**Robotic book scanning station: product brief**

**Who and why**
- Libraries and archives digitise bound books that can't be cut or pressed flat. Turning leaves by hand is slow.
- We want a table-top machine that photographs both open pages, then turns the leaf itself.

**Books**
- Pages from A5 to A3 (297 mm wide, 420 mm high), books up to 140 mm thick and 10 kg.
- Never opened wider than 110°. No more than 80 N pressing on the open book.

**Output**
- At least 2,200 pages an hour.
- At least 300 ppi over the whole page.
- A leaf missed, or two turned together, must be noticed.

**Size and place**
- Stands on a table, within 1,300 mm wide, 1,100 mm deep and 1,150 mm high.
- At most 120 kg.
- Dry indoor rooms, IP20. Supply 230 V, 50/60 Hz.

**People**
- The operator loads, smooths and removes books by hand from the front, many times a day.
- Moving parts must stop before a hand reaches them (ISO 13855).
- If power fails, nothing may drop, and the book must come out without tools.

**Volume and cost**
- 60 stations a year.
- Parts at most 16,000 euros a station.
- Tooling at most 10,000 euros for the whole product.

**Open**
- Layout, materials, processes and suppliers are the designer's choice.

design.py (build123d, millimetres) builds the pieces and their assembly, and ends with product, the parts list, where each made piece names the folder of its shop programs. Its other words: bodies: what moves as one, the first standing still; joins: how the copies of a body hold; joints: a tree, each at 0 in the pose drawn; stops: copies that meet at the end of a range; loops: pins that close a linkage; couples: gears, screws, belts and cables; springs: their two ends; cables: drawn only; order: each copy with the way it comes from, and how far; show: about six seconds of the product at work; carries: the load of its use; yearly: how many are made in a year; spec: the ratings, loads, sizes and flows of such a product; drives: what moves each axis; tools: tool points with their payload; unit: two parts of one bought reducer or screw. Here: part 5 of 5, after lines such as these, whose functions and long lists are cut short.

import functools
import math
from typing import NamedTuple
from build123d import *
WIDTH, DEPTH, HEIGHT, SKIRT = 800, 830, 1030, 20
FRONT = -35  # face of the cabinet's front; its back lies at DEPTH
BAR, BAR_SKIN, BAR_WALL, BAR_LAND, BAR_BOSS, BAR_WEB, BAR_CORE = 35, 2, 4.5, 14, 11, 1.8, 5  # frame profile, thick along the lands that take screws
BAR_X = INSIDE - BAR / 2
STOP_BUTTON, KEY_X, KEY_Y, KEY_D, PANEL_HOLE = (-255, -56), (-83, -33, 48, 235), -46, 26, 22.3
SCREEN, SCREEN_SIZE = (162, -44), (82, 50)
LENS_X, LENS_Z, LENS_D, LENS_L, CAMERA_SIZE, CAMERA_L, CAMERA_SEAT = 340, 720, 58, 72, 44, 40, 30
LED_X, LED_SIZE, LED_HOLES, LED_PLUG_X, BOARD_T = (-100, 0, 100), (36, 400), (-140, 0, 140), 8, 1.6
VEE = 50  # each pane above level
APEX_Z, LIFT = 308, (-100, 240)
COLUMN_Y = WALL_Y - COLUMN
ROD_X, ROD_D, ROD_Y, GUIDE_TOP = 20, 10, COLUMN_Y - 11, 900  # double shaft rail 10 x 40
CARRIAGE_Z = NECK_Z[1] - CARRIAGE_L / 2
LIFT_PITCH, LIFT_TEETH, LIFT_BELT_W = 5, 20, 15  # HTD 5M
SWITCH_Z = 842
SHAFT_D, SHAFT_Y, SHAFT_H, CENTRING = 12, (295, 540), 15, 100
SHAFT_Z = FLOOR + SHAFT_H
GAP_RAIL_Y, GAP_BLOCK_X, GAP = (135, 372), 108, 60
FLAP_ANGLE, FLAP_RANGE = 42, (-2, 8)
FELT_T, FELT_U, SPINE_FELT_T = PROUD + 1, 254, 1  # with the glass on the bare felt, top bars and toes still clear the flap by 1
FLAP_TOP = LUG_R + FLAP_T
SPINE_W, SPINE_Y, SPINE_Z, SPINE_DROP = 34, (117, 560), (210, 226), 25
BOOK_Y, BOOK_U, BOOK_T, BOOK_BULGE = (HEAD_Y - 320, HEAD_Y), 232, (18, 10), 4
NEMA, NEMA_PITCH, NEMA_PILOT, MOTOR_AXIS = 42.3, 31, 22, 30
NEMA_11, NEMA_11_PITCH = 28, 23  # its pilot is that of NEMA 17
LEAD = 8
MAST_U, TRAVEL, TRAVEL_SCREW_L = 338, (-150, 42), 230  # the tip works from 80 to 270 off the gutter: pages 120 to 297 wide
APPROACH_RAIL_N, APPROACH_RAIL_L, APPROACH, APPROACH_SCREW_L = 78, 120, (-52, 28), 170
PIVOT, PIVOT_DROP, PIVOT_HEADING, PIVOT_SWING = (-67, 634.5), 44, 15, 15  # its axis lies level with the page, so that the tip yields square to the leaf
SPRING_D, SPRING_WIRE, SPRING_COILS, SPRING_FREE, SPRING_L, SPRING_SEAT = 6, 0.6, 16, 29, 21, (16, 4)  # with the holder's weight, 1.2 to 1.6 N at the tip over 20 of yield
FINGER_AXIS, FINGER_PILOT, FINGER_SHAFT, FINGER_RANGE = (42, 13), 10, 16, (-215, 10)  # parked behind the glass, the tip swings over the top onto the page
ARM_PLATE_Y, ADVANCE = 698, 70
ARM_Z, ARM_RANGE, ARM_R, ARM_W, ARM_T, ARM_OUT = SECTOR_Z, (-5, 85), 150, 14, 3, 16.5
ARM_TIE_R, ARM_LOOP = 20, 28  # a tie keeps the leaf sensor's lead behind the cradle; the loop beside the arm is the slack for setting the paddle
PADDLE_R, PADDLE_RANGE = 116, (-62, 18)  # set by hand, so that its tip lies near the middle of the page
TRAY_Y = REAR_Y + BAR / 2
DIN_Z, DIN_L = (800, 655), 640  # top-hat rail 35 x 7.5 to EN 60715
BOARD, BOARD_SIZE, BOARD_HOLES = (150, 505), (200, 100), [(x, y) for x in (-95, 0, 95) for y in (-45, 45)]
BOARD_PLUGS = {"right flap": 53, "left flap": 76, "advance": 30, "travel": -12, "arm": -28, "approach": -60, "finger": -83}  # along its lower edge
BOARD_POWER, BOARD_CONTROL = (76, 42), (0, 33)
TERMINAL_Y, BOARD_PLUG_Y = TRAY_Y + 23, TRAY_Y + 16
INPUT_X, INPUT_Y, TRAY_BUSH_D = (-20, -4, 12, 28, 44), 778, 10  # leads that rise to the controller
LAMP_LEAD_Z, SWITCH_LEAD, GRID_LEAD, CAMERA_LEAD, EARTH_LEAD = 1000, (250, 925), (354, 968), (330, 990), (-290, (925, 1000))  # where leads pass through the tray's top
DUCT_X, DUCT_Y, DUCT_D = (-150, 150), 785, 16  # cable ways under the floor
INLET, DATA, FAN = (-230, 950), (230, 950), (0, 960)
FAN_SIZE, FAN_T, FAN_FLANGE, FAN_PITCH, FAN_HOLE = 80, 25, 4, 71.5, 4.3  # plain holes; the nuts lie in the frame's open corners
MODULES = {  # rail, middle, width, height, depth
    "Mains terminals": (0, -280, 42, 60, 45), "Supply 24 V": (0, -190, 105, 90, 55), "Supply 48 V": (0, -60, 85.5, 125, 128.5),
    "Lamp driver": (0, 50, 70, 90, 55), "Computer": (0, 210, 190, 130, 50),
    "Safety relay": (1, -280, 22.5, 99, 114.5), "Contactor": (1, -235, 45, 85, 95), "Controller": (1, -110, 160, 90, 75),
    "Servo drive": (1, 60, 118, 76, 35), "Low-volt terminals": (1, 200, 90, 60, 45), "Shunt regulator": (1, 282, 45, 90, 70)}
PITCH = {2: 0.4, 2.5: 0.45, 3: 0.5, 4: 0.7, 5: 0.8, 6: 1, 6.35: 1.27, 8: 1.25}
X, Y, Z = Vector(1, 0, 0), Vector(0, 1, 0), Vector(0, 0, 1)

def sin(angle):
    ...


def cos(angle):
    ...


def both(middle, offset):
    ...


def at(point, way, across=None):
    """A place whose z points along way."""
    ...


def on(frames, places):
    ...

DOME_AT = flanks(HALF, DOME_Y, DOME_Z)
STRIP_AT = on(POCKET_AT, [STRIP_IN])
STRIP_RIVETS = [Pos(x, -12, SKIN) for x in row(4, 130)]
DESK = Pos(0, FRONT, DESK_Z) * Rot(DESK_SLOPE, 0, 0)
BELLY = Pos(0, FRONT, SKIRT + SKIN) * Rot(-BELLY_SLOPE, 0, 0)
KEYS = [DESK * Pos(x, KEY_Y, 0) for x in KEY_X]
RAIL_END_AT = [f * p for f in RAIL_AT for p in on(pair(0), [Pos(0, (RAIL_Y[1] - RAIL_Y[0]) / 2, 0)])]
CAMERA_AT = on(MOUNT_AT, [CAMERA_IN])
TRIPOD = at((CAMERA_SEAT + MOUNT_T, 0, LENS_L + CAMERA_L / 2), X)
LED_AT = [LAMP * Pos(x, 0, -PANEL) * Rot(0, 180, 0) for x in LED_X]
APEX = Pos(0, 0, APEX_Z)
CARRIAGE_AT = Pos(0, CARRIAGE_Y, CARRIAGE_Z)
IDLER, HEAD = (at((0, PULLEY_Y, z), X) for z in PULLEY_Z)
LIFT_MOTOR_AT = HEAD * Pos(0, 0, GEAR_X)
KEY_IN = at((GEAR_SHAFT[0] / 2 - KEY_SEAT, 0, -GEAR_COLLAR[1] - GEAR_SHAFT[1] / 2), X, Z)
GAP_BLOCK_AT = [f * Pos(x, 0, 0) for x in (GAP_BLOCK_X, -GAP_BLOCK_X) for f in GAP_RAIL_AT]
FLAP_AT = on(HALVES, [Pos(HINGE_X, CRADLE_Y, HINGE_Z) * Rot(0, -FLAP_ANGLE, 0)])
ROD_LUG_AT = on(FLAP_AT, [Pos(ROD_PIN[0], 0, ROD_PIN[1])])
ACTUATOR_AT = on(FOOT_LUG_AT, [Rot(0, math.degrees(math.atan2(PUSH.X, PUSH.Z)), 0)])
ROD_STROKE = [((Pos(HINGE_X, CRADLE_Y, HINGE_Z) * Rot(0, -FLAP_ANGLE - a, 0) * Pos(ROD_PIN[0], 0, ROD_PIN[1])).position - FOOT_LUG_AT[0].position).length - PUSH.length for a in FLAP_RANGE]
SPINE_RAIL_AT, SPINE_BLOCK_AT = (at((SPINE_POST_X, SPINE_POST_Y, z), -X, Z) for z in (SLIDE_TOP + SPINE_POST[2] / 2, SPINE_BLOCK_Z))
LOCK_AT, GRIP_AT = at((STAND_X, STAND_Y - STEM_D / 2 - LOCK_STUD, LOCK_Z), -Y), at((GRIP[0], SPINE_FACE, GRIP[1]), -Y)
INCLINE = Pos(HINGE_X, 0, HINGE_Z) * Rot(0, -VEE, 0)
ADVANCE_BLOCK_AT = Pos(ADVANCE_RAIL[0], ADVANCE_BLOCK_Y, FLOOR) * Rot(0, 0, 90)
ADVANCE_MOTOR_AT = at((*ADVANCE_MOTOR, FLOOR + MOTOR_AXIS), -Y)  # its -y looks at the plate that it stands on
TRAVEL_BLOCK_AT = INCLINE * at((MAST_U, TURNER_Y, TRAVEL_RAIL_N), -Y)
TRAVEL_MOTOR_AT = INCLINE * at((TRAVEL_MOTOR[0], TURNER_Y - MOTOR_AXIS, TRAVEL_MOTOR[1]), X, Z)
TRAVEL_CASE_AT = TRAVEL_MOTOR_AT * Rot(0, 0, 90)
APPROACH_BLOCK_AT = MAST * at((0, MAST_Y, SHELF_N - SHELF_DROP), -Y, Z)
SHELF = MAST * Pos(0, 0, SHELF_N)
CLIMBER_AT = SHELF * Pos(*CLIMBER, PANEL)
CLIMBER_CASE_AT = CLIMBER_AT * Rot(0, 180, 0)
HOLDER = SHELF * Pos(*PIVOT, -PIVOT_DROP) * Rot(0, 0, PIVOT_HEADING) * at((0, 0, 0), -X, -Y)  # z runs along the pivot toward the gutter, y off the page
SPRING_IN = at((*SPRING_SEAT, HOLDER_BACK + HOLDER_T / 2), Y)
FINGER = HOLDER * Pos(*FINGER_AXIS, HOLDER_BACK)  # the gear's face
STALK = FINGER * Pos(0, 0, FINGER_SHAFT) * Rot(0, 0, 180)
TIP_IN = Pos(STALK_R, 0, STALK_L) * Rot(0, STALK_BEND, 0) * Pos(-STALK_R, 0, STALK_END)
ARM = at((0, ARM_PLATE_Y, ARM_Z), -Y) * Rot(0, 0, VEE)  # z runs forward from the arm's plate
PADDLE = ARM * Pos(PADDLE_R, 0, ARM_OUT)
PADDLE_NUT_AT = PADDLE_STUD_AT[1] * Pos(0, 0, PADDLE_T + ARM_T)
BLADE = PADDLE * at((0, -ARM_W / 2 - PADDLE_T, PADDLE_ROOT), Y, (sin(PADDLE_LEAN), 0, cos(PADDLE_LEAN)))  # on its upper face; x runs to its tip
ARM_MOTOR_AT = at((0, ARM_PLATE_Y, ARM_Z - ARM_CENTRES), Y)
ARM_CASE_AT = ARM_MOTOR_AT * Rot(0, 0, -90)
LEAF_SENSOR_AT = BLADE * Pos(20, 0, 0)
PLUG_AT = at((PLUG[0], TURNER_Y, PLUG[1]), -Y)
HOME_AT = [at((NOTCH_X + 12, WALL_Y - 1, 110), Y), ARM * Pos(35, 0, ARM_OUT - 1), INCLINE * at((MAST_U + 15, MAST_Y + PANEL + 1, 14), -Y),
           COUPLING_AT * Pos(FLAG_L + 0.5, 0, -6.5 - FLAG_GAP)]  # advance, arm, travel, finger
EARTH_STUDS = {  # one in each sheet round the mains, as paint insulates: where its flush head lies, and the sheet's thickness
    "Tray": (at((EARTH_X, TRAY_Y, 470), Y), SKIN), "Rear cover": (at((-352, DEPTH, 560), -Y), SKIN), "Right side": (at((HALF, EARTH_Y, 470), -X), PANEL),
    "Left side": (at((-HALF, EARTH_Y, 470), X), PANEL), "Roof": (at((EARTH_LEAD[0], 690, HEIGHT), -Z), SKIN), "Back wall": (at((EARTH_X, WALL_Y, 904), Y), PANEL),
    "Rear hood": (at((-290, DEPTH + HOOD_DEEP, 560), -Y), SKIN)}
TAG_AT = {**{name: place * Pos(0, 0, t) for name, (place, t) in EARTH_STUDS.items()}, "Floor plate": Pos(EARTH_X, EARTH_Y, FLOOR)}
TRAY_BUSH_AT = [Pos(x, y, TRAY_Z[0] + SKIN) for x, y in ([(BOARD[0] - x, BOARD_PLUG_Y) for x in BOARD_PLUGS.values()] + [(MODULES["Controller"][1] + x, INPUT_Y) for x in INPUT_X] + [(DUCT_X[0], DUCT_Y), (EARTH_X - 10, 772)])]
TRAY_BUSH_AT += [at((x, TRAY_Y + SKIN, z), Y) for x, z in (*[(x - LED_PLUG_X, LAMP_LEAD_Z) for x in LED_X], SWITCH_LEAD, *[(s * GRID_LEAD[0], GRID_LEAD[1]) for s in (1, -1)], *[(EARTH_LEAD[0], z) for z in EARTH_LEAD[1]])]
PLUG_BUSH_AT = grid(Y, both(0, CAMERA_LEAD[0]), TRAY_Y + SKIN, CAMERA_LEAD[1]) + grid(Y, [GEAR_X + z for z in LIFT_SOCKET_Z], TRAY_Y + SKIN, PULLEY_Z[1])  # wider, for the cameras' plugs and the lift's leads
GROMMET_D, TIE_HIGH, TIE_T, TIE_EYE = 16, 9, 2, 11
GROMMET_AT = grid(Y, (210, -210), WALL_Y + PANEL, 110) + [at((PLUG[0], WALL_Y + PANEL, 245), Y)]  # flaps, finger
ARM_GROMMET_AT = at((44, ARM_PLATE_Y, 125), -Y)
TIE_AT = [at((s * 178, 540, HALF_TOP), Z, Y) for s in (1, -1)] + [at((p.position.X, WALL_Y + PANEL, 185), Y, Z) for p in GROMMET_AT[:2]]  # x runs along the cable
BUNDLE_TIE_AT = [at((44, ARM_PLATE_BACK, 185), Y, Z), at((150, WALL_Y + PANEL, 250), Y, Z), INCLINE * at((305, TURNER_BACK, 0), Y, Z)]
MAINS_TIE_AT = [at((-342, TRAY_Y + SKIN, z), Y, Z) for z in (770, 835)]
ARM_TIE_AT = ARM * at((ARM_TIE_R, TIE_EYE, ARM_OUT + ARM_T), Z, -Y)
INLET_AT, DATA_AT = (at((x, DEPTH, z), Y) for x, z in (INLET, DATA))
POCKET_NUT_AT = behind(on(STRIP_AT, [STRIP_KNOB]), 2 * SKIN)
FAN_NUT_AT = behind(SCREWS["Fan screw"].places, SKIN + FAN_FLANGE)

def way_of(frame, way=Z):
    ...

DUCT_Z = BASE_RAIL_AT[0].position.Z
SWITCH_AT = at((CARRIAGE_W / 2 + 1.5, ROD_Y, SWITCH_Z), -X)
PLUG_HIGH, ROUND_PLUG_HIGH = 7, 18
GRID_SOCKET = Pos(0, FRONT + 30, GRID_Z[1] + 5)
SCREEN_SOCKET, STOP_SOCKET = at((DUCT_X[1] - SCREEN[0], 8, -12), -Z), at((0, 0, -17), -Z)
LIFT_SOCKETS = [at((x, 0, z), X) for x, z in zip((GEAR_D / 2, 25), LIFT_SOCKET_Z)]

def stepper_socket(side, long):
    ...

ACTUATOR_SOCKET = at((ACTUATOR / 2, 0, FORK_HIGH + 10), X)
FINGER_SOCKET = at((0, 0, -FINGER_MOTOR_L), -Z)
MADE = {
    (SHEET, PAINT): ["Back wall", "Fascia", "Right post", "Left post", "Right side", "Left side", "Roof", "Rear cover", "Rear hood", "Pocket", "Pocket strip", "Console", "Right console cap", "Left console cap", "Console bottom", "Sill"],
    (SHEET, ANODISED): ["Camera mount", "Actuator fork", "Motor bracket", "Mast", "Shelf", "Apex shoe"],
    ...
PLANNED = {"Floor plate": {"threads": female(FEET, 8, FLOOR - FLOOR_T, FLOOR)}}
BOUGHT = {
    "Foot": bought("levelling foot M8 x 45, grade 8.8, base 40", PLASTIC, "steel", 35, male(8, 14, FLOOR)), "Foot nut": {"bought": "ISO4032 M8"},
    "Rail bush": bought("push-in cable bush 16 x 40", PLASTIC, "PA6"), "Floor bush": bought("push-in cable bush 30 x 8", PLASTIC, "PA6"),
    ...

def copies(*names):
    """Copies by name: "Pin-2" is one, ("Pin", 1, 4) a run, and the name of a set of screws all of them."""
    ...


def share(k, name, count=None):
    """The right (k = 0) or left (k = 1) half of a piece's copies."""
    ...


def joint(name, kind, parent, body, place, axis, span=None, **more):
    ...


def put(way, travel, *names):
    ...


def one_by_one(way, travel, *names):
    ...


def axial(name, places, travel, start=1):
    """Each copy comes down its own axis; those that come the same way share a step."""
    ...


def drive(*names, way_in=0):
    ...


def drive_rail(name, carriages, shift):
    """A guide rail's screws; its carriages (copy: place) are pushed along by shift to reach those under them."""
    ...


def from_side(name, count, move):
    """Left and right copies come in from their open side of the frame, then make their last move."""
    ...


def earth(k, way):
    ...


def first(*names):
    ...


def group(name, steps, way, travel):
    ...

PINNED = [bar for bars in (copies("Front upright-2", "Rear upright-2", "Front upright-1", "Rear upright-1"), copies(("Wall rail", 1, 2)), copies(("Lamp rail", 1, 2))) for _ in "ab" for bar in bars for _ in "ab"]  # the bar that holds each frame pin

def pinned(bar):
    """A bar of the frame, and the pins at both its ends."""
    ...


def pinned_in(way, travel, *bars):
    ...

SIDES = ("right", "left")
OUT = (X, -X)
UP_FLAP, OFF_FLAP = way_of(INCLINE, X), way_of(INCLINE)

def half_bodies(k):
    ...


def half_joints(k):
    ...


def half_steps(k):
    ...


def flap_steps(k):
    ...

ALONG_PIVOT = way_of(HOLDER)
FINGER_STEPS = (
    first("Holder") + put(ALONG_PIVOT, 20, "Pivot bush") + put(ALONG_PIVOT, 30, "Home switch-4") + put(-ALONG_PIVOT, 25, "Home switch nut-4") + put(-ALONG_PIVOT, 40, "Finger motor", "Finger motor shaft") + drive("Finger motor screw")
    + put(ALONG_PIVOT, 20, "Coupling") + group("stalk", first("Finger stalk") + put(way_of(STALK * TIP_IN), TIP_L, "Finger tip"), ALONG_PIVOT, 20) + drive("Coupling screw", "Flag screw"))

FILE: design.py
TURNER_STEPS = (
    first("Turner plate") + put(Y, 30, "Home switch-3", "Bundle tie-3") + drive(("Tie screw", 7, 7)) + put(Y, 12, "Home switch nut-3")
    + put(-Y, 20, "Travel rail", "Travel carriage") + drive_rail("Travel rail screw", {"Travel carriage-1": TRAVEL_BLOCK_AT}, -66) + put(-Y, 30, ("Stop pin", 3, 4))
    + group("mast", first("Mast") + put(-Y, 20, "Approach rail", "Approach carriage") + drive_rail("Approach rail screw", {"Approach carriage-1": APPROACH_BLOCK_AT}, -52) + put(-Y, 15, ("Approach pin", 1, 2))
            + put(-UP_FLAP, 20, "Travel nut") + drive(share(1, "Nut screw")), -Y, 40) + drive("Mast screw")
    + group("travel drive", first("Motor bracket-2") + put(-UP_FLAP, 240, "Travel motor", "Travel screw") + drive(share(1, "Stepper screw")), -UP_FLAP, 250) + drive(share(1, "Bracket screw"))
    + group("shelf", first("Shelf") + put(OFF_FLAP, 20, "Approach motor") + drive("Climber screw") + put(-OFF_FLAP, 20, "Wedge") + drive("Wedge screw")
            + put(-OFF_FLAP, 40, "Finger spring") + put(ALONG_PIVOT, 15, "Wedge pin"), -Y, 60) + put(-Y, 5, ("Shelf washer", 1, 4)) + drive("Shelf screw")
    + put(ALONG_PIVOT, 15, "Pivot seat") + put(ALONG_PIVOT, 15, "Pivot washer-1") + group("finger", FINGER_STEPS, ALONG_PIVOT, 100)
    + group("pivot", first("Pivot screw") + put(-ALONG_PIVOT, 35, "Pivot washer-2"), ALONG_PIVOT, 35)
    + put(OFF_FLAP, 200, "Approach screw") + put(-OFF_FLAP, 8, "Approach nut") + put(-Y, 20, "Turner plug") + drive("Plug screw"))
ARM_STEPS = (
    first("Arm plate") + put(-Y, 25, "Arm housing", "Arm bush") + drive("Housing screw") + put(-Y, 15, "Arm inner ring-1", "Arm outer ring-1")
    + put(-Y, 50, "Arm shaft")  # a sleeve through the empty rear seat backs the front bearing's inner ring
    + put(Y, 25, "Arm inner ring-2", "Arm outer ring-2")  # pressed on both its rings at once, with the shaft's flange on the anvil
    + put(Y, 30, ("Home switch", 1, 2), "Bundle tie-1") + drive(("Tie screw", 5, 5)) + put(-Y, 20, "Home switch nut-1") + put(Y, 12, "Home switch nut-2")
    + put(Y, 25, "Arm shim") + put(Y, 25, "Arm pulley", "Arm pulley screws") + put(Y, 20, "Advance nut") + drive(share(0, "Nut screw"))
    + put(-Y, 40, "Arm motor", "Arm motor shaft") + drive("Arm motor screw") + put(Y, 25, "Arm pinion", "Arm pinion screws") + [{"put": ["Arm belt-1"], "in_place": "wound"}])
ORDER = (
    first("Floor plate") + put(-Z, 20, ("Base rail", 1, 2), ("Console lug", 1, 2)) + drive("Lug screw") + pinned_in(Z, 30, ("Front upright", 1, 2))
    + group("rear frame", pinned("Rear upright-1") + pinned_in(-X, 20, ("Wall rail", 1, 2), "Rear upright-2") + drive("Wall rail screw", way_in=BAR), Z, 30) + drive("Base screw", way_in=BAR)
    + put(Y, 45, ("Rail bush", 1, 4)) + put(Z, 15, ("Floor bush", 1, 2)) + put(-Z, 10, ("Foot nut", 1, 4)) + put(-Z, 60, ("Foot", 1, 4))
    + put(Z, 20, "Advance rail", "Advance carriage") + drive_rail("Advance rail screw", {"Advance carriage-1": ADVANCE_BLOCK_AT}, -70) + put(Z, 20, ("Stop pin", 1, 2)) + put(Z, 40, "Foot block") + drive("Foot block screw")
    + group("arm drive", ARM_STEPS, -Y, 40) + drive("Arm plate screw")
    + group("advance drive", first("Motor bracket-1") + put(Y, 160, "Advance motor", "Advance screw") + drive(share(0, "Stepper screw")), Y, 100)
    + [{"put": copies(share(0, "Bracket screw")), "path": [[0, 0, 80], [0, 120, 0]]}]
    + put(Z, 40, ("Shaft support", 5, 6)) + put(X, 600, ("Cradle shaft", 1, 2))
    + put(-X, 180, ("Ball bush", 1, 2)) + put(X, 180, ("Ball bush", 3, 4)) + put(-X, 45, ("Stop ring", 1, 2)) + put(X, 45, ("Stop ring", 3, 4)) + put(-X, 25, ("Shaft support", 1, 2)) + put(X, 25, ("Shaft support", 3, 4))
    + group("drag", first("Drag block") + put(-Z, 30, "Drag plunger", "Drag pin"), Z, 20) + drive("Support screw", "Shaft screw")
    + group("slide", first("Slide plate") + put(Z, 20, "Gap rail-1", "Gap carriage-1", "Gap carriage-3") + put(Z, 20, "Gap rail-2", "Gap carriage-2", "Gap carriage-4") + drive_rail("Gap rail screw", dict(zip(copies(("Gap carriage", 1, 4)), GAP_BLOCK_AT)), 66)
            + group("spine guide", first("Spine post") + put(-X, 20, "Spine rail", "Spine carriage") + drive_rail("Spine rail screw", {"Spine carriage-1": SPINE_BLOCK_AT}, -29) + put(-X, 20, "Spine hanger") + drive("Hanger screw"), Z, 20)
            + drive("Spine post screw") + put(Z, 20, "Spine stand", ("Clamp spacer", 1, 2)) + put(Z, 90, "Spine stem") + put(-Y, 15, "Stem clip")
            + put(Z, 20, "Spine strip") + drive("Spine screw", "Stand screw") + put(Z, 10, "Spine felt") + put(-Y, 60, "Lock knob") + put(-Y, 10, "Knob cap-1"), Z, 100) + drive("Bush screw")
    + half_steps(0) + half_steps(1) + put(-Y, 20, "Spine end") + drive("Spine end screw") + put(-Y, 15, "Grip knob") + put(-Y, 10, "Knob cap-2")
    + flap_steps(0) + flap_steps(1)
    + group("back wall", first("Back wall") + put(-Y, 15, "Earth stud-6"), Z, 870) + drive("Wall screw")
    + put(Y, 15, ("Wall bush", 1, 3), ("Cable tie", 3, 4), "Bundle tie-2") + drive(("Tie screw", 3, 4), ("Tie screw", 6, 6)) + put(-Y, 10, ("Turner post", 1, 3)) + drive("Turner post screw")
    + group("arm", first("Paddle") + put(Y, 15, "Guide stud", "Paddle stud") + put(-Y, 110, "Turning arm") + put(-Y, 15, "Paddle nut", "Cable tie-5") + drive(("Tie screw", 10, 10)) + put(way_of(BLADE), 10, "Leaf sensor") + drive("Leaf sensor screw"), Z, 30) + drive("Arm screw")
    + group("finger drive", TURNER_STEPS, Z, 60) + drive("Turner screw")
    + group("column", first("Column") + put(-Y, 20, "Guide rail", "Guide carriage") + drive_rail("Guide screw", {"Guide carriage-1": at((0, COLUMN_Y - 4, CARRIAGE_Z + 50), -Y, Z)}, 110)
            + group("lift drive", first("Motor plate") + put(X, 40, "Lift motor", "Lift motor shaft") + drive("Gear screw") + put(-X, 35, "Pulley spacer")
                    + put(way_of(LIFT_MOTOR_AT * KEY_IN), 8, "Lift key") + put(-X, 35, "Lift pulley") + put(-X, 10, "Pulley end washer") + drive("Pulley end screw"), X, 60) + put(X, 5, ("Motor plate washer", 1, 4))
            + group("lift stop", first("Switch plate") + put(-X, 20, "Lift stop", "Jack block") + drive("Stop screw"), X, 30) + drive("Jack block screw", "Jack screw", "Motor plate screw") + put(X, 50, "Lift switch") + put(X, 45, "Lift switch nut") + put(-Z, 10, "Lift pad-3"), -Y, 100) + drive("Column screw", way_in=BAR)
    + group("idler", first("Idler block") + put(Z, 50, "Idler pulley", "Idler pulley screws") + put(X, 90, "Idler shaft") + put(X, 15, "Idler inner ring-1", "Idler outer ring-1") + put(-X, 15, "Idler inner ring-2", "Idler outer ring-2")
            + put(-way_of(IDLER, X), 15, ("Idler clip", 1, 2)) + put(Z, 10, ("Lift pad", 1, 2)), -Y, 100) + drive("Block screw")
    + [{"put": ["Lift belt-1"], "in_place": "threaded"}, {"put": ["Belt clamp-1"], "path": [[0, 2.5, 0], [0, 0, 120]]}]
    + [{**step, "aside": {"Guide carriage-1": [0, 0, 110]}} for step in put(-Y, 30, "Clamp plate") + drive("Clamp plate screw")] + drive("Clamp screw")
    + group("hanger", first("Adapter") + put(-Y, 20, ("Cheek", 1, 2)) + drive("Cheek screw"), -Y, 60) + drive("Adapter screw")
    + group("platen", first("Back plate") + put(Y, 20, ("Platen dowel", 3, 4)) + put(-Y, 20, ("Diamond pin", 3, 4)) + put(-Y, 20, ("Top bar", 1, 2)) + drive("Back plate screw") + one_by_one(-Y, 450, ("Pane", 1, 2))
            + group("pinned frame", first("V frame") + put(Y, 20, ("Diamond pin", 1, 2)), -Y, 20) + put(-Y, 20, ("Platen dowel", 1, 2)) + drive("Frame screw") + [{"put": copies(("Pane bedding", 1, 2)), "in_place": "poured"}, {"put": ["Pane seam-1"], "in_place": "poured"}] + put(-Y, 10, "Apex shoe") + drive("Shoe screw"), -Y, 600)
    + drive("Platen screw")
    + group("top frame", first("Side rail-1") + pinned_in(-X, 20, ("Lamp rail", 1, 2)) + put(-X, 20, "Side rail-2") + drive("Lamp rail screw", way_in=BAR), Z, 90) + drive("Top screw", way_in=BAR)
    + group("lamp tray", first("Lamp tray") + put(-Z, 10, ("LED board", 1, 3)) + drive("LED screw"), -Z, 60) + drive("Lamp screw") + put(-Z, 30, "Diffuser") + drive("Diffuser screw")
    + group("roof", first("Roof") + put(Z, 10, ("Roof nut", 1, 6)) + put(Z, 15, "Earth stud-5") + earth(5, -Z), Z, 60) + from_side("Roof screw", 6, Z * -50)
    + [step for k in (0, 1) for step in group(f"{SIDES[k]} camera rail", first(f"Camera rail-{k + 1}") + put(Y, 330, f"Slot nut-{2 * k + 2 - k}") + put(-Y, 330, f"Slot nut-{2 * k + 1 + k}")
                                             + axial("Rail end", [p * at((0, 0, 0), Y) for p in RAIL_END_AT[2 * k:2 * k + 2]], 15, 2 * k + 1) + drive(share(k, "Rail end screw")), OUT[k], 60)]
    + drive("Rail front screw", "Rail rear screw", way_in=100)
    + [step for k in (0, 1) for step in group(f"{SIDES[k]} camera", first(f"Camera-{k + 1}") + put(-way_of(CAMERA_AT[k]), 10, f"Lens-{k + 1}", f"Lens glass-{k + 1}") + put(way_of(CAMERA_AT[k], X), 30, f"Camera mount-{k + 1}")
                                             + axial("Tripod screw", [CAMERA_AT[k] * TRIPOD], 15, k + 1), Z, 60)]
    + drive("Mount screw") + earth(6, Y)

    + group("tray", first("Tray") + put(-Y, 15, ("Standoff", 1, 6), ("Tray nut", 1, 6), "Earth stud") + earth(1, Y) + axial("Tray bush", TRAY_BUSH_AT, 10) + axial("Wide tray bush", PLUG_BUSH_AT, 10)
            + put(Y, 15, ("DIN rail", 1, 2), "Driver board", ("Bundle tie", 4, 5)) + drive("DIN rail screw", "Board screw", ("Tie screw", 8, 9)) + put(Y, 20, *MODULES), Y, 100) + drive("Tray screw")
    + group("console", first("Console") + put(Z, 20, "Sill") + drive("Sill screw") + put(X, 20, "Right console cap") + put(-X, 20, "Left console cap") + put(way_of(DESK), 10, "Overlay") + put(way_of(DESK), 30, ("Key", 1, 4)) + put(way_of(DESK), 30, "Stop button", "Stop mushroom")
            + put(way_of(DESK), 20, "Screen", "Screen glass") + put(-way_of(DESK), 25, ("Panel nut", 1, 5)) + put(-way_of(BELLY), 10, "Console bottom") + drive("Belly screw"), -Y, 110) + drive("Console screw")
    + put(-Y, 60, ("Light grid", 1, 2)) + from_side("Grid screw", 4, Y * -11)
    + group("front", first("Fascia") + put(Y, 15, ("Fascia stud", 1, 4))
            + [step for k in (0, 1) for step in group(f"{SIDES[k]} post", first(f"{SIDES[k].title()} post") + put(OUT[k], 15, f"Grid window-{k + 1}"), Y, 20)]
            + put(Y, 12, ("Fascia nut", 1, 4)), -Y, 100) + drive("Post screw")
    + [step for k in (0, 1) for step in group(f"{SIDES[k]} side", first(f"{SIDES[k].title()} side") + put(-OUT[k], 70, f"Pocket-{k + 1}") + put(OUT[k], 15, f"Earth stud-{k + 3}") + put(-OUT[k], 10, share(k, "Dome nut", 4)) + earth(k + 3, -OUT[k])
                                             + put(-Y, 10, share(1 - k, "Cover nut", 8)) + axial("Pocket nut", POCKET_NUT_AT[k:k + 1], 10, k + 1) + put(OUT[k], 10, f"Pocket strip-{k + 1}")
                                             + axial("Pocket rivet", on(STRIP_AT[k], STRIP_RIVETS), 10, 4 * k + 1) + axial("Pocket knob", [STRIP_AT[k]], 10, k + 1), OUT[k], 120)]
    + drive("Side screw") + put(Z, 10, "Earth tag-8") + drive("Earth screw") + axial("Dome", DOME_AT, 120) + drive("Dome screw")
    + group("rear cover", first("Rear cover") + put(Y, 60, "Mains inlet", "Data sockets", "Earth stud-2") + put(-Y, 15, "Fan", ("Hood nut", 1, 6)) + drive("Socket screw", "Fan screw")
            + [{"put": [f"Fan nut-{k + 1}"], "path": [[0, -8, 0], [math.copysign(15, place.position.X - FAN[0]), 0, 0]]} for k, place in enumerate(FAN_NUT_AT)] + put(-Y, 10, ("Socket nut", 1, 4)) + earth(2, -Y), Y, 120)
    + drive("Cover screw") + group("rear hood", first("Rear hood") + put(Y, 15, "Earth stud-7") + earth(7, -Y), Y, 70) + drive("Hood screw")
    + [{"put": [f"{side.title()} leaves-1"], "path": [list(way_of(FLAP_AT[k]) * 2), [0, -600, 0]]} for k, side in enumerate(SIDES)])


def lead(d, *way, finish="black rubber"):
    """A cable along a path with rounded corners; a name in the path says which body carries the points after it."""
    points, body = [], "cabinet"
    for item in way:
        if isinstance(item, str):
            body = item
        else:
            points.append((body, item.position if isinstance(item, Location) else Vector(item)))
    legs = [b - a for (_, a), (_, b) in zip(points, points[1:])]
    through = [[points[0][0], list(points[0][1]), list(legs[0].normalized())]]
    for k, ((body, corner), a, b) in enumerate(zip(points[1:], legs, legs[1:])):
        r = min(5 * d, a.length * (0.9 if k == 0 else 0.48), b.length * (0.9 if k == len(legs) - 2 else 0.48))
        through += [[body, list(corner + leg.normalized() * (s * r)), list(leg.normalized())] for leg, s in ((a, -1), (b, 1))]
    return {"d": d, "finish": finish, "through": through + [[points[-1][0], list(points[-1][1]), list(legs[-1].normalized())]]}


def terminal(name, end, x, lane, y=TERMINAL_Y):
    """From a unit's top (1) or bottom (-1) row of terminals, x off its middle, to the height lane."""
    rail, middle, _, high, deep = MODULES[name]
    return [(middle + x, min(y, TRAY_Y + 0.6 * deep), DIN_Z[rail] + end * high / 2), (middle + x, y, lane)]


def link(d, a, a_end, a_x, b, b_end, b_x, lane, y=TERMINAL_Y, finish="black rubber"):
    return lead(d, *terminal(a, a_end, a_x, lane, y), *terminal(b, b_end, b_x, lane, y)[::-1], finish=finish)


def out_of(socket, straight, high=PLUG_HIGH):
    """From the plug in a socket, straight on for so far."""
    return [socket * Pos(0, 0, z) for z in (high, high + straight)]


def to_board(name, lane):
    """Up through the tray's foot to a plug at the driver board's lower edge."""
    x = BOARD[0] - BOARD_PLUGS[name]
    return [(x, BOARD_PLUG_Y, lane), (x, BOARD_PLUG_Y, BOARD[1] - BOARD_SIZE[1] / 2 + 4)]


def to_input(k, lane):
    """Up through the tray's foot to the controller."""
    return terminal("Controller", -1, INPUT_X[k], lane, INPUT_Y)[::-1]


def camera_lead(k):
    s, back = 1 - 2 * k, CAMERA_AT[k] * Pos(0, 0, LENS_L + CAMERA_L)
    x, z = s * CAMERA_LEAD[0], CAMERA_LEAD[1]
    return lead(5, back, back * Pos(0, 0, 35), (s * 450, 365, 900), (x, 400, 902), (x, 680, 902), (x, 680, z), (x, 780, z), *terminal("Computer", 1, 60 - 20 * k, z, 780)[::-1])


def grid_lead(k):
    """The receiver, on the right, reports straight to the servo drive; the sender takes its supply at the safety relay."""
    x, inboard, z = (1 - 2 * k) * BAR_X, (1 - 2 * k) * GRID_LEAD[0], GRID_LEAD[1]
    end = ([(90, 795, 918), *terminal("Servo drive", 1, 30, 735, 795)[::-1]], [(inboard, 785, 722), *terminal("Safety relay", 1, -6, 722, 785)[::-1]])[k]
    return lead(4, Pos(x, 0, ROUND_PLUG_HIGH) * GRID_SOCKET, (x, FRONT + 30, 943), (inboard, FRONT + 30, 943), (inboard, FRONT + 30, z), (inboard, 795, z), (inboard, 795, 918), *end)


def tied(place, side=0, up=0):
    return [place * Pos(x, side, TIE_HIGH + up) for x in (-16, 16)]


def flap_lead(k):
    """Its loop stands behind the cradle and follows the slide."""
    s, x = 1 - 2 * k, GROMMET_AT[k].position.X
    return lead(4, f"{SIDES[k]} actuator", *out_of(ACTUATOR_AT[k] * ACTUATOR_SOCKET, 20), f"{SIDES[k]} half", (s * 205, 400, 135), *tied(TIE_AT[k]), (s * 178, 605, 126), (s * 185, 615, 255),
                "cabinet", (x, 665, 255), GROMMET_AT[k] * Pos(0, 0, -42), GROMMET_AT[k] * Pos(0, 0, 32), (x, 744, 142), *tied(TIE_AT[k + 2]), (x, 745, 300), *to_board(f"{SIDES[k]} flap", 330 + 10 * k))


def arm_lead(d, spot, start, end, front=True):
    """From the arm's slide, through its bush and tie, in a loop to the tie on the wall; spot is its place in the bundle."""
    a, b = spot
    bush = [ARM_GROMMET_AT * Pos(a, b, z) for z in (22, -32)] if front else []
    return lead(d, *start, "arm slide", *bush, (44 + a, 730, 150), *tied(BUNDLE_TIE_AT[0], a, b), (44 + a, 735, 250), "cabinet", (100, 795, 250 + b), (150 + a, 750, 170), *tied(BUNDLE_TIE_AT[1], a, b), *end)


def turner_lead(d, x, *way):
    """From the top of the turner's plug."""
    start = PLUG_AT * Pos(x, 18, 8)
    return lead(d, start, start * Pos(0, 14, 0), *way)


def shelf_lead(d, x, side, *way):
    """Round the back of the turner's plate, through its tie, and in a loop to the shelf."""
    return turner_lead(d, x, (282, 668, 352 + side), (282, 696, 375), (268, 696, 440), *tied(BUNDLE_TIE_AT[2], side), *way)


def plug_lead(d, spot, end):
    """From the bottom of the turner's plug through the wall."""
    return lead(d, PLUG_AT * Pos(spot[0], -25, 8 + spot[1]), *[GROMMET_AT[2] * Pos(*spot, z) for z in (-44 - spot[1], 40)], *end)


# Supplies: 230 V 6 A from the fused inlet, by the mains terminals, to the three supplies; PE by a lead of its own to the tray, the floor and each panel round the bay.
#   48 V 10 A: servo drive; lift motor (5 A, 9 A peak) and encoder; its brake from the drive's 24 V output, by one pole of the contactor.
#     The supply cannot take current back, so a shunt regulator holds the bus under 53 V: it burns 16 J a stroke (6 W of its 25), and takes 280 W where the hardest stop gives 180.
#   24 V 6.3 A: computer (1.9 A), controller, safety relay, screen, keys, light grid, switches, fan and the driver board's logic (1.1 A together),
#     and, by the other two poles in series, the board's motor rail (3 A): a module each for two flap actuators (0.7 A), advance, travel and arm (1.2 A) and approach (0.67 A), a bridge for the finger (0.25 A).
#   24 V 2.5 A from the lamp driver: three LED boards (0.36 A each).
# The light grid's two channels go straight to the drive's safe stop 1, the stop button's by the safety relay. The drive brakes with its peak of 260 N, holds the platen until the brake has shut, and only then drops the torque.
#   From 700 mm/s that takes 10 ms (grid) + 2 (input) + 29 (8.6 kg with the rotor) and 19 mm; in those 41 ms a hand comes 82 of the 136 mm to the platen.
#   Either also trips the relay, which drops the contactor: the brake's coil and the other motors lose their supply. It resets only if the contactor's mirror contact has closed, with the drives disabled.
#   The brake's lever frees the platen without power, and it can then be lifted by hand.
# Home switches, keys, leaf sensor and the turner's encoders go to the controller; the flaps' switches share their motors' leads and reach it by the board's ribbon; cameras and data sockets go to the computer.
GREY, EARTH = "grey rubber", "green rubber"
POWER_X, POWER_Z = BOARD[0] - BOARD_POWER[0], BOARD[1] + BOARD_POWER[1]
CABLES = [
    lead(7, INLET_AT * Pos(0, 23.5, -40), (INLET[0], 790, 905), (-342, 790, 905), *tied(MAINS_TIE_AT[1])[::-1], *tied(MAINS_TIE_AT[0])[::-1], (-342, 758, 728), *terminal("Mains terminals", -1, -10, 728)[::-1], finish=GREY),
    lead(7, DATA_AT * Pos(0, 23.5, -18), (DATA[0], 812, 892), *terminal("Computer", 1, -10, 892)[::-1]),
    *[lead(3, *terminal("Mains terminals", -1, -19, 745, y), (-330, y, 745), *way, TAG_AT[name] * Pos(4, 0, 1.2), finish=EARTH) for name, y, way in (
        ("Tray", 757, [(-330, 762, 530), (-295, 765, 470)]), ("Rear cover", 775, [(-330, 775, 600), (-325, 812, 560)]), ("Right side", 760, [(-330, 760, 560), (-330, 810, 445), (370, 810, 445)]),
        ("Left side", 763, [(-330, 763, 500), (-375, 805, 470)]), ("Roof", 766, [(-330, 766, 960), *[(EARTH_LEAD[0], y, EARTH_LEAD[1][1]) for y in (775, 720)]]),
        ("Back wall", 769, [(-330, 769, 900), *[(EARTH_LEAD[0], y, EARTH_LEAD[1][0]) for y in (775, 728)], (-295, 718, 904)]),
        ("Rear hood", 778, [(-330, 778, 500), (-200, 800, 480), (-200, 870, 500), (-262, 872, 560)]), ("Floor plate", 772, [(-330, 772, 100), (-300, 785, 75)]))],
    link(5, "Mains terminals", 1, 12, "Supply 24 V", 1, -30, 872, finish=GREY), link(5, "Mains terminals", 1, 0, "Supply 48 V", 1, -30, 884, finish=GREY), link(5, "Mains terminals", 1, -12, "Lamp driver", 1, -20, 896, finish=GREY),
    link(5, "Supply 24 V", -1, 30, "Low-volt terminals", 1, -35, 722), link(5, "Supply 48 V", -1, 20, "Servo drive", 1, -50, 712, 766),
    link(4, "Low-volt terminals", 1, -20, "Contactor", 1, -10, 716, 762), link(4, "Low-volt terminals", 1, 20, "Computer", -1, 30, 712), link(3, "Low-volt terminals", -1, -35, "Controller", -1, 70, 580, 762),
    link(3, "Controller", -1, -70, "Safety relay", -1, -6, 580, 762), link(4, "Safety relay", -1, 6, "Contactor", -1, -14, 592),  # the relay's supply and status; coil and mirror contact
    link(4, "Safety relay", -1, 6, "Servo drive", -1, -30, 586, 794), link(3, "Contactor", -1, 14, "Servo drive", -1, -45, 597, 788),  # the stop button's safe stop; brake
    link(4, "Servo drive", 1, 10, "Safety relay", 1, 6, 728, 800), link(4, "Servo drive", -1, 40, "Shunt regulator", -1, 0, 590, 784),  # the grid's two channels, looped on; the 48 V bus
    link(4, "Controller", 1, 60, "Servo drive", 1, -40, 716, 776), link(4, "Controller", 1, 20, "Computer", -1, -70, 718, 786),
    lead(5, *terminal("Contactor", -1, 0, 570), (POWER_X, TERMINAL_Y, 570), (POWER_X, BOARD_PLUG_Y, POWER_Z)),
    lead(3, *terminal("Low-volt terminals", -1, -20, 570), (POWER_X - 10, TERMINAL_Y, 570), (POWER_X - 10, BOARD_PLUG_Y, POWER_Z)),
    lead(6, *terminal("Controller", -1, 58, 578, 788), (BOARD[0], 788, 578), (BOARD[0], BOARD_PLUG_Y + 3, BOARD[1] + BOARD_CONTROL[1])),
    lead(3, *terminal("Low-volt terminals", 1, 35, 705, 780), (320, 780, 705), (320, 790, 760), (320, 790, 910), (80, 790, 910), (80, 815, FAN[1]), (FAN[0] + (FAN_SIZE - 1) / 2, 815, FAN[1])),
    lead(7, *out_of(LIFT_MOTOR_AT * LIFT_SOCKETS[0], 59, ROUND_PLUG_HIGH), *terminal("Servo drive", 1, 40, 860, 780)[::-1]),
    lead(5, *out_of(LIFT_MOTOR_AT * LIFT_SOCKETS[1], 54, ROUND_PLUG_HIGH), (110, 762, 890), *terminal("Servo drive", 1, 50, 780, 760)[::-1]),
    lead(3, SWITCH_AT * Pos(0, 0, -45), (105, ROD_Y - 1, SWITCH_Z), (150, 700, SWITCH_Z), (SWITCH_LEAD[0], 700, SWITCH_Z), *[(SWITCH_LEAD[0], y, SWITCH_LEAD[1]) for y in (700, 765)], (200, 754, 908), (-130, 754, 908),
         (-130, 762, 880), *terminal("Controller", 1, -20, 760, 762)[::-1]),
    *[lead(3, *terminal("Lamp driver", 1, 8 * k, LAMP_LEAD_Z, 772 - 4 * k), *[(x - LED_PLUG_X, y, LAMP_LEAD_Z) for y in (772 - 4 * k, 600)], (x - LED_PLUG_X, 600, 906), LED_AT[k] * Pos(LED_PLUG_X, LED_SIZE[1] / 2 - 3, 6))
      for k, x in enumerate(LED_X)],
    *[make(k) for make in (camera_lead, grid_lead, flap_lead) for k in (0, 1)],
    lead(4, DESK * Pos(*STOP_BUTTON, 0) * STOP_SOCKET * Pos(7, 0, 5), (DUCT_X[0], FRONT - 45, 40), (DUCT_X[0], FRONT + 20, DUCT_Z), (DUCT_X[0], DUCT_Y, DUCT_Z), (DUCT_X[0], DUCT_Y, 520), *terminal("Safety relay", -1, 0, 560, DUCT_Y)[::-1]),
    *[lead(3, a * Pos(0, 11, -13), a * Pos(0, 26, -13), b * Pos(0, 26, -13), b * Pos(0, 11, -13)) for a, b in zip(KEYS, KEYS[1:3])],
    *[lead(3, key * Pos(s * 11, 0, -9), DESK * Pos(SCREEN[0] - s * (SCREEN_SIZE[0] / 2 - 3.5), KEY_Y, -9)) for key, s in ((KEYS[2], 1), (KEYS[3], -1))],
    lead(6, *out_of(DESK * Pos(*SCREEN, 0) * SCREEN_SOCKET, 12), (DUCT_X[1], FRONT + 20, DUCT_Z), (DUCT_X[1], DUCT_Y, DUCT_Z), (DUCT_X[1], DUCT_Y, 340), *to_input(0, 350)),
    lead(4, *out_of(ADVANCE_MOTOR_AT * stepper_socket(NEMA, 40), 220), *to_board("advance", 345)),
    arm_lead(4, (2, 0), ("arm slide", *out_of(ARM_CASE_AT * stepper_socket(NEMA, 40), 18)), to_board("arm", 355)),
    arm_lead(3, (-1.5, 1.8), ("arm slide", HOME_AT[0] * Pos(0, 0, -28), HOME_AT[0] * Pos(0, 0, -45), (44, 663, 125)), to_input(1, 362)),
    arm_lead(3, (-1.5, -1.8), ("paddle", LEAF_SENSOR_AT * Pos(-8, 0, 5), LEAF_SENSOR_AT * Pos(-14, 0, 10), LEAF_SENSOR_AT * Pos(-12, 0, 20 + ARM_LOOP),
                               "arm", *[ARM_TIE_AT * Pos(x, 0, TIE_HIGH) for x in both(0, ARM_LOOP)]), to_input(2, 372)),
    arm_lead(3, (0, 0), ("arm slide", HOME_AT[1] * Pos(0, 0, -28), HOME_AT[1] * Pos(0, 0, -58), (30, 750, 150)), to_input(3, 382), False),
    *[plug_lead(4, spot, to_board(name, lane)) for spot, name, lane in (((-3, -2), "travel", 365), ((3, -2), "approach", 375), ((3, 2.5), "finger", 385))],
    plug_lead(4, (-3, 2.5), to_input(4, 392)),
    turner_lead(3, -20, (214, 640, 346), (205, 640, 285), *out_of(TRAVEL_CASE_AT * stepper_socket(NEMA, 40), 12)[::-1]),
    turner_lead(3, 0, (282, 668, 346), (282, 702, 370), (268, 702, 470), HOME_AT[2] * Pos(0, 0, -40), HOME_AT[2] * Pos(0, 0, -28)),
    shelf_lead(4, 20, 2.2, INCLINE * Pos(305, 696, 205), "shelf", CLIMBER_AT * Pos(45, 48, 88), CLIMBER_AT * Pos(45, 48, 24), *out_of(CLIMBER_CASE_AT * stepper_socket(NEMA_11, 32), 27)[::-1]),
    shelf_lead(3, 10, -2.2, INCLINE * Pos(305, 695, 215), "shelf", SHELF * Pos(88, 690, 101), SHELF * Pos(88, 690, -15), SHELF * Pos(70, 640, -20), "holder", *out_of(FINGER * FINGER_SOCKET, 25)[::-1]),
    lead(3, "holder", *out_of(HOME_AT[3] * Rot(180, 0, 0), 58, 28), FINGER * FINGER_SOCKET * Pos(0, 0, PLUG_HIGH + 12), FINGER * FINGER_SOCKET * Pos(3, 0, PLUG_HIGH))]

# One spread takes 2.96 s. The glass sinks onto the book under its own 51 N, less what the servo holds back, and so centres the cradle. Outside a stop the drive's safe limits
# let it pull up with 120 N and push down with 20, and close the last 50 mm at 250 mm/s, but the last 5 at 50 (0.01 J). After the exposure it rises, the finger swings over the head of the right page and pushes the leaf toward the spine,
# the paddle slides in under the arch and sweeps the leaf over. The leaf itself is not drawn moving
PAGE_N = [FLAP_TOP + FELT_T + t + BOOK_BULGE for t in BOOK_T]
GLASS_N = (INCLINE.inverse() * APEX).position.Z
ON_PAGE, CENTRED = (sum(PAGE_N) / 2 - GLASS_N) / cos(VEE), (PAGE_N[1] - PAGE_N[0]) / (2 * sin(VEE))
UNDER_LEAF, LEAF_OVER, OVER_PAGE, ON_LEAF, CORNER, SHOVE, YIELD = 18, 71, -205, -37, -18, 24, 2  # for this book; for A5 the paddle is set in by 45, and sweeps from 29 to 66
CREEP, TOUCH = 50, 5
READY = {"lift": ON_PAGE, "centring": CENTRED, "right flap": FLAP_RANGE[1], "left flap": FLAP_RANGE[1], "travel": CORNER, "approach": ON_LEAF + 9, "arm": UNDER_LEAF}
CYCLE = [{"light": True, "seconds": 0.3}] + [{"move": move, "seconds": seconds} for move, seconds in (
    ({"lift": 60}, 0.25), ({"lift": 220, "finger": OVER_PAGE}, 0.35), ({"approach": ON_LEAF, "finger pivot": YIELD}, 0.15), ({"travel": CORNER - SHOVE, "advance": 20}, 0.2), ({"advance": ADVANCE}, 0.25),
    ({"arm": LEAF_OVER, "approach": ON_LEAF + 9, "finger pivot": 0}, 0.35), ({"advance": 0, "finger": 0, "travel": CORNER}, 0.38), ({"lift": ON_PAGE + CREEP, "arm": UNDER_LEAF}, 0.43), ({"lift": ON_PAGE + TOUCH}, 0.2), ({"lift": ON_PAGE}, 0.1))]

product = {
    "name": "Robotic book scanning station",
    "yearly": 60,
    "pieces": {**{name: {"folder": name.lower().replace(" ", "_"), "material": material, "finish": finish, **PLANNED.get(name, {})} for (material, finish), names in MADE.items() for name in names}, **BOUGHT},
    "bodies": {
        "cabinet": ["Floor plate-1"],
        "platen": copies("Guide carriage", "Belt clamp", "Clamp plate", "Clamp plate screw", "Clamp screw", "Adapter", "Adapter screw", ("Cheek", 1, 2), "Cheek screw", "Back plate", "Platen screw", ("Top bar", 1, 2), "Back plate screw", ("Pane", 1, 2), ("Pane bedding", 1, 2),
                         "Pane seam", "V frame", "Frame screw", ("Platen dowel", 1, 4), ("Diamond pin", 1, 4), "Apex shoe", "Shoe screw"),
        "lift pulley": copies("Lift motor shaft", "Lift key", "Pulley spacer", "Lift pulley", "Pulley end washer", "Pulley end screw"),
        "lift idler": copies("Idler shaft", "Idler pulley", "Idler pulley screws", ("Idler inner ring", 1, 2), ("Idler clip", 1, 2)),
        "cradle": copies("Slide plate", ("Ball bush", 1, 4), "Bush screw", ("Gap rail", 1, 2), "Gap rail screw", ("Clamp spacer", 1, 2), ("Clamp washer", 1, 2), "Spine stand", "Stand screw",
                         "Spine post", "Spine post screw", "Spine rail", "Spine rail screw"),
        "lock knob": copies("Lock knob", "Knob cap-1"),
        "spine": copies("Spine strip", "Spine felt", "Spine stem", "Stem clip", "Spine carriage", "Spine hanger", "Hanger screw", "Spine screw", "Spine end", "Spine end screw", "Grip knob", "Knob cap-2"),
        **half_bodies(0), **half_bodies(1),
        "advance screw": copies("Advance screw"),
        "arm slide": copies("Advance carriage", "Foot block", "Foot block screw", "Arm plate", "Arm plate screw", "Advance nut", share(0, "Nut screw"), ("Home switch", 1, 2), ("Home switch nut", 1, 2),
                            "Arm bush", "Bundle tie-1", "Tie screw-5", "Arm housing", "Housing screw", ("Arm outer ring", 1, 2), "Arm motor", "Arm motor screw", "Arm belt"),
        "travel screw": copies("Travel screw"),
        "mast": copies("Travel carriage", "Mast", "Mast screw", "Travel nut", share(1, "Nut screw"), "Approach rail", "Approach rail screw", ("Approach pin", 1, 2), "Approach screw", "Approach nut"),
        "shelf": copies("Approach carriage", "Shelf", "Shelf screw", ("Shelf washer", 1, 4), "Approach motor", "Climber screw", "Wedge", "Wedge screw", "Wedge pin", "Pivot seat", ("Pivot washer", 1, 2), "Pivot screw", "Finger spring"),
        "holder": copies("Holder", "Pivot bush", "Finger motor", "Finger motor screw", "Home switch-4", "Home switch nut-4"),
        "finger": copies("Finger motor shaft", "Coupling", "Coupling screw", "Flag screw", "Finger stalk", "Finger tip"),
        "arm": copies("Arm shaft", ("Arm inner ring", 1, 2), "Arm shim", "Arm pulley", "Arm pulley screws", "Turning arm", "Arm screw", "Cable tie-5", "Tie screw-10"),
        "paddle": copies("Paddle", "Guide stud", "Paddle stud", "Leaf sensor", "Leaf sensor screw"),
        "paddle nut": copies("Paddle nut"),
        "arm pinion": copies("Arm motor shaft", "Arm pinion", "Arm pinion screws")},
    "joins": [
        *[[f"Frame pin-{k + 1}", bar, "press"] for k, bar in enumerate(PINNED)],
        *[[part, "Fascia-1", "weld"] for part in copies(("Fascia stud", 1, 4))], *[[part, "Roof-1", "press"] for part in copies(("Roof nut", 1, 6))], *[[part, "Tray-1", "press"] for part in copies(("Standoff", 1, 6), ("Tray nut", 1, 6), ("Tray bush", 1, len(TRAY_BUSH_AT)), ("Wide tray bush", 1, len(PLUG_BUSH_AT)))],
        *[[part, "Rear cover-1", "press"] for part in copies(("Hood nut", 1, 6))],
        *[[f"Earth stud-{k + 1}", f"{sheet}-1", "press"] for k, sheet in enumerate(EARTH_STUDS)], *[[f"Pocket nut-{k}", f"Pocket-{k}", "press"] for k in (1, 2)],
        *[[part, f"{side.title()} side-1", "press"] for k, side in enumerate(SIDES) for part in copies(share(1 - k, "Cover nut", 8), share(k, "Dome nut", 4))],
        *[[f"Rail bush-{k + 1}", f"Base rail-{k // 2 + 1}", "press"] for k in range(4)], *[[bush, "Floor plate-1", "press"] for bush in copies(("Floor bush", 1, 2))],  # cable bushes hold by small barbs, which are not drawn
        *[[bush, "Back wall-1", "press"] for bush in copies(("Wall bush", 1, 3))], ["Arm bush-1", "Arm plate-1", "press"],
        ["Pocket-1", "Right side-1", "weld"], ["Pocket-2", "Left side-1", "weld"], ["Right console cap-1", "Console-1", "weld"], ["Left console cap-1", "Console-1", "weld"],  # TIG, in stitches
        *[[f"Grid window-{k + 1}", f"{side.title()} post-1", "glue"] for k, side in enumerate(SIDES)],  # by elastic acrylic tape on the rim, clear of the beams
        ["Overlay-1", "Console-1", "glue"], ["Screen-1", "Console-1", "glue"], ["Lift pad-1", "Idler block-1", "glue"], ["Lift pad-2", "Idler block-1", "glue"], ["Lift pad-3", "Lift stop-1", "glue"],
        ["Flap felt-1", "Flap-1", "glue"], ["Flap felt-2", "Flap-2", "glue"], ["Spine felt-1", "Spine strip-1", "glue"], ["Knob cap-1", "Lock knob-1", "press"], ["Knob cap-2", "Grip knob-1", "press"],
        *[[f"Stop ring-{k + 1}", f"Cradle shaft-{k % 2 + 1}", "press"] for k in range(4)],
        *[[f"Beam dowel-{k}", f"Cradle upright-{k}", "press"] for k in range(1, 5)], *[[f"Hinge bush-{k}", f"Hinge lug-{k}", "press"] for k in range(1, 5)],
        *[[f"Stop pin-{k + 1}", ("Floor plate-1", "Turner plate-1")[k // 2], "press"] for k in range(4)], *[[f"Approach pin-{k}", "Mast-1", "press"] for k in (1, 2)], ["Wedge pin-1", "Wedge-1", "press"],
        *[[f"Idler outer ring-{k}", "Idler block-1", "press"] for k in (1, 2)], *[[f"Arm outer ring-{k}", "Arm housing-1", "press"] for k in (1, 2)],
        *[[f"{part} inner ring-{k}", f"{part} shaft-1", "press"] for part in ("Idler", "Arm") for k in (1, 2)],  # a light press: a bearing's bore is a few microns under size, drawn at size
        ["Finger tip-1", "Finger stalk-1", "overmould"], ["Pivot bush-1", "Holder-1", "press"], ["Guide stud-1", "Paddle-1", "press"], ["Paddle stud-1", "Paddle-1", "press"],
        *[[f"{name}-1", f"DIN rail-{m[0] + 1}", "snap"] for name, m in MODULES.items()],
        *[[f"{pin}-{k + 1}", ("V frame-1", "Back plate-1")[k // 2], "press"] for pin in ("Platen dowel", "Diamond pin") for k in range(4)],
        *[[f"Pane bedding-{k}", part, "glue"] for k in (1, 2) for part in (f"Pane-{k}", "V frame-1", "Back plate-1", f"Top bar-{k}")],  # so the panes tie the frame's apex to the back plate
        *[["Pane seam-1", f"Pane-{k}", "glue"] for k in (1, 2)],
        ["Right leaves-1", "Flap felt-1", "rests"], ["Left leaves-1", "Flap felt-2", "rests"]],
    "joints": [
        joint("lift", "slide", "cabinet", "platen", CARRIAGE_AT, Z, LIFT, after={"spine lock": 180, "spine": -SPINE_DROP, "right flap": FLAP_RANGE[1], "left flap": FLAP_RANGE[1]}),  # the glass reaches the bare felt 1 before its stop
        joint("lift pulley", "hinge", "cabinet", "lift pulley", HEAD, -X), joint("lift idler", "hinge", "cabinet", "lift idler", IDLER, -X),
        joint("centring", "slide", "cabinet", "cradle", Pos(0, SHAFT_Y[0], SHAFT_Z), X, both(0, CENTRING), after={"lift": 100}, holds_by=["Drag pin-1", "Slide plate-1"]),
        joint("spine lock", "screw", "cradle", "lock knob", LOCK_AT, -Y, (0, 180), pitch=PITCH[6]),
        joint("spine", "slide", "cradle", "spine", SPINE_BLOCK_AT, Z, (-SPINE_DROP, 0), after={"spine lock": 180}, holds_by=["Lock knob-1", "Spine stem-1"]),
        *half_joints(0), *half_joints(1),
        joint("advance", "slide", "cabinet", "arm slide", ADVANCE_BLOCK_AT, -Y, (0, ADVANCE), after={"lift": LIFT[1], "arm": UNDER_LEAF}),
        joint("advance screw", "hinge", "cabinet", "advance screw", ADVANCE_MOTOR_AT, Y),
        joint("travel", "slide", "cabinet", "mast", TRAVEL_BLOCK_AT, UP_FLAP, TRAVEL, after={"lift": LIFT[1]}),
        joint("travel screw", "hinge", "cabinet", "travel screw", TRAVEL_MOTOR_AT, UP_FLAP),
        joint("approach", "slide", "mast", "shelf", APPROACH_BLOCK_AT, OFF_FLAP, APPROACH),
        joint("finger pivot", "hinge", "shelf", "holder", HOLDER, ALONG_PIVOT, (0, PIVOT_SWING), after={"lift": LIFT[1]}),
        joint("finger", "hinge", "holder", "finger", FINGER, ALONG_PIVOT, FINGER_RANGE, after={"lift": LIFT[1]}),
        joint("arm", "hinge", "arm slide", "arm", ARM, -Y, ARM_RANGE), joint("arm pinion", "hinge", "arm slide", "arm pinion", ARM_MOTOR_AT, -Y),
        joint("paddle", "slide", "arm", "paddle", PADDLE, UP_FLAP, PADDLE_RANGE, after={"paddle lock": 180}, holds_by=["Paddle nut-1", "Turning arm-1"]),
        joint("paddle lock", "screw", "paddle", "paddle nut", PADDLE_NUT_AT, -Y, (0, 180), pitch=PITCH[4])],

    "stops": [{"joint": name, "at": value, "between": copies(a, b)} for name, value, a, b in (
        ("lift", LIFT[0], "Guide carriage", "Lift pad-1"), ("lift", LIFT[1], "Guide carriage", "Lift pad-3"), ("centring", -CENTRING, "Ball bush-1", "Stop ring-1"), ("centring", CENTRING, "Ball bush-3", "Stop ring-3"),
        ("spine", -SPINE_DROP, "Spine stem-1", "Spine stand-1"), ("spine", 0, "Stem clip-1", "Slide plate"),
        *[(f"{side} gap", value, f"{side.title()} half", f"Clamp lever-{k + 1}") for k, side in enumerate(SIDES) for value in (0, GAP)],
        *[(f"{side} rod", value, f"Actuator rod-{k + 1}", f"Flap actuator-{k + 1}") for k, side in enumerate(SIDES) for value in ROD_STROKE],
        ("advance", 0, "Advance carriage", "Stop pin-1"), ("advance", ADVANCE, "Advance carriage", "Stop pin-2"), ("travel", TRAVEL[0], "Travel carriage", "Stop pin-3"), ("travel", TRAVEL[1], "Travel carriage", "Stop pin-4"),
        ("approach", APPROACH[0], "Approach carriage", "Approach pin-1"), ("approach", APPROACH[1], "Approach carriage", "Approach pin-2"),
        ("finger pivot", 0, "Holder", "Wedge pin"), ("finger pivot", PIVOT_SWING, "Holder", "Wedge pin"),
        ("paddle", PADDLE_RANGE[0], "Guide stud", "Turning arm"), ("paddle", PADDLE_RANGE[1], "Paddle stud", "Turning arm"))],
    "loops": [{"between": [f"{side} rod", f"{side} flap"], "at": list(ROD_LUG_AT[k].position), "axis": [0, 1, 0]} for k, side in enumerate(SIDES)],
    "couples": [
        {"follows": "lift pulley", "drive": "lift", "ratio": 360 / (LIFT_PITCH * LIFT_TEETH), "between": ["Lift pulley-1", "Belt clamp-1"], "belt": "Lift belt-1"},
        {"follows": "lift idler", "drive": "lift pulley", "between": ["Idler pulley-1", "Lift pulley-1"], "belt": "Lift belt-1"},
        {"follows": "advance screw", "drive": "advance", "ratio": 360 / LEAD, "between": ["Advance screw-1", "Advance nut-1"], "unit": True},
        {"follows": "travel screw", "drive": "travel", "ratio": -360 / LEAD, "between": ["Travel screw-1", "Travel nut-1"], "unit": True},
        {"follows": "arm pinion", "drive": "arm", "between": ["Arm pinion-1", "Arm pulley-1"], "belt": "Arm belt-1"}],
    "springs": [{"copy": "Finger spring-1", "from": ["shelf", list((HOLDER * SPRING_IN * Pos(0, 0, SPRING_L)).position)], "to": ["holder", list((HOLDER * SPRING_IN).position)]}],
    "drives": [
        {"joint": "lift", "by": ["Lift motor-1", "Lift motor shaft-1"], "rated": 190, "peak": 260, "speed": 700, "brake": True},
        *[{"joint": f"{side} flap", "by": [f"Flap actuator-{k + 1}", f"Actuator rod-{k + 1}"], "rated": 13.1, "peak": 17.5, "speed": 5} for k, side in enumerate(SIDES)],  # 125 N and 10 mm/s on a lever of 0.105 m
        {"joint": "advance", "by": ["Advance motor-1", "Advance screw-1"], "rated": 45, "peak": 90, "speed": 200},
        {"joint": "travel", "by": ["Travel motor-1", "Travel screw-1"], "rated": 60, "peak": 90, "speed": 120},
        {"joint": "approach", "by": ["Approach screw-1", "Approach motor-1"], "rated": 25, "peak": 35, "speed": 60},
        {"joint": "finger", "by": ["Finger motor-1", "Finger motor shaft-1"], "rated": 0.2, "peak": 0.4, "speed": 600},
        {"joint": "arm", "by": ["Arm motor-1", "Arm motor shaft-1"], "rated": 0.5, "peak": 0.8, "speed": 200}],
    "tools": [{"on": "Finger tip-1", "at": list((STALK * TIP_IN).position), "payload_kg": 0.05}, {"on": "Paddle-1", "at": list((BLADE * Pos(80, 0, 0)).position), "payload_kg": 0.05}],
    "cables": CABLES,
    "order": ORDER,
    "show": [{"move": READY, "seconds": 1.8}, *CYCLE, *CYCLE, {"move": dict.fromkeys(READY, 0), "seconds": 1.8}],
    "carries": [{"on": ["Flap felt-1", "Flap felt-2", "Spine felt-1"], "newtons": 100}],
    "spec": {"size": [1170, 1028, HEIGHT], "grams": 101000, "volts": 230, "watts": 400, "ip": 20},
}
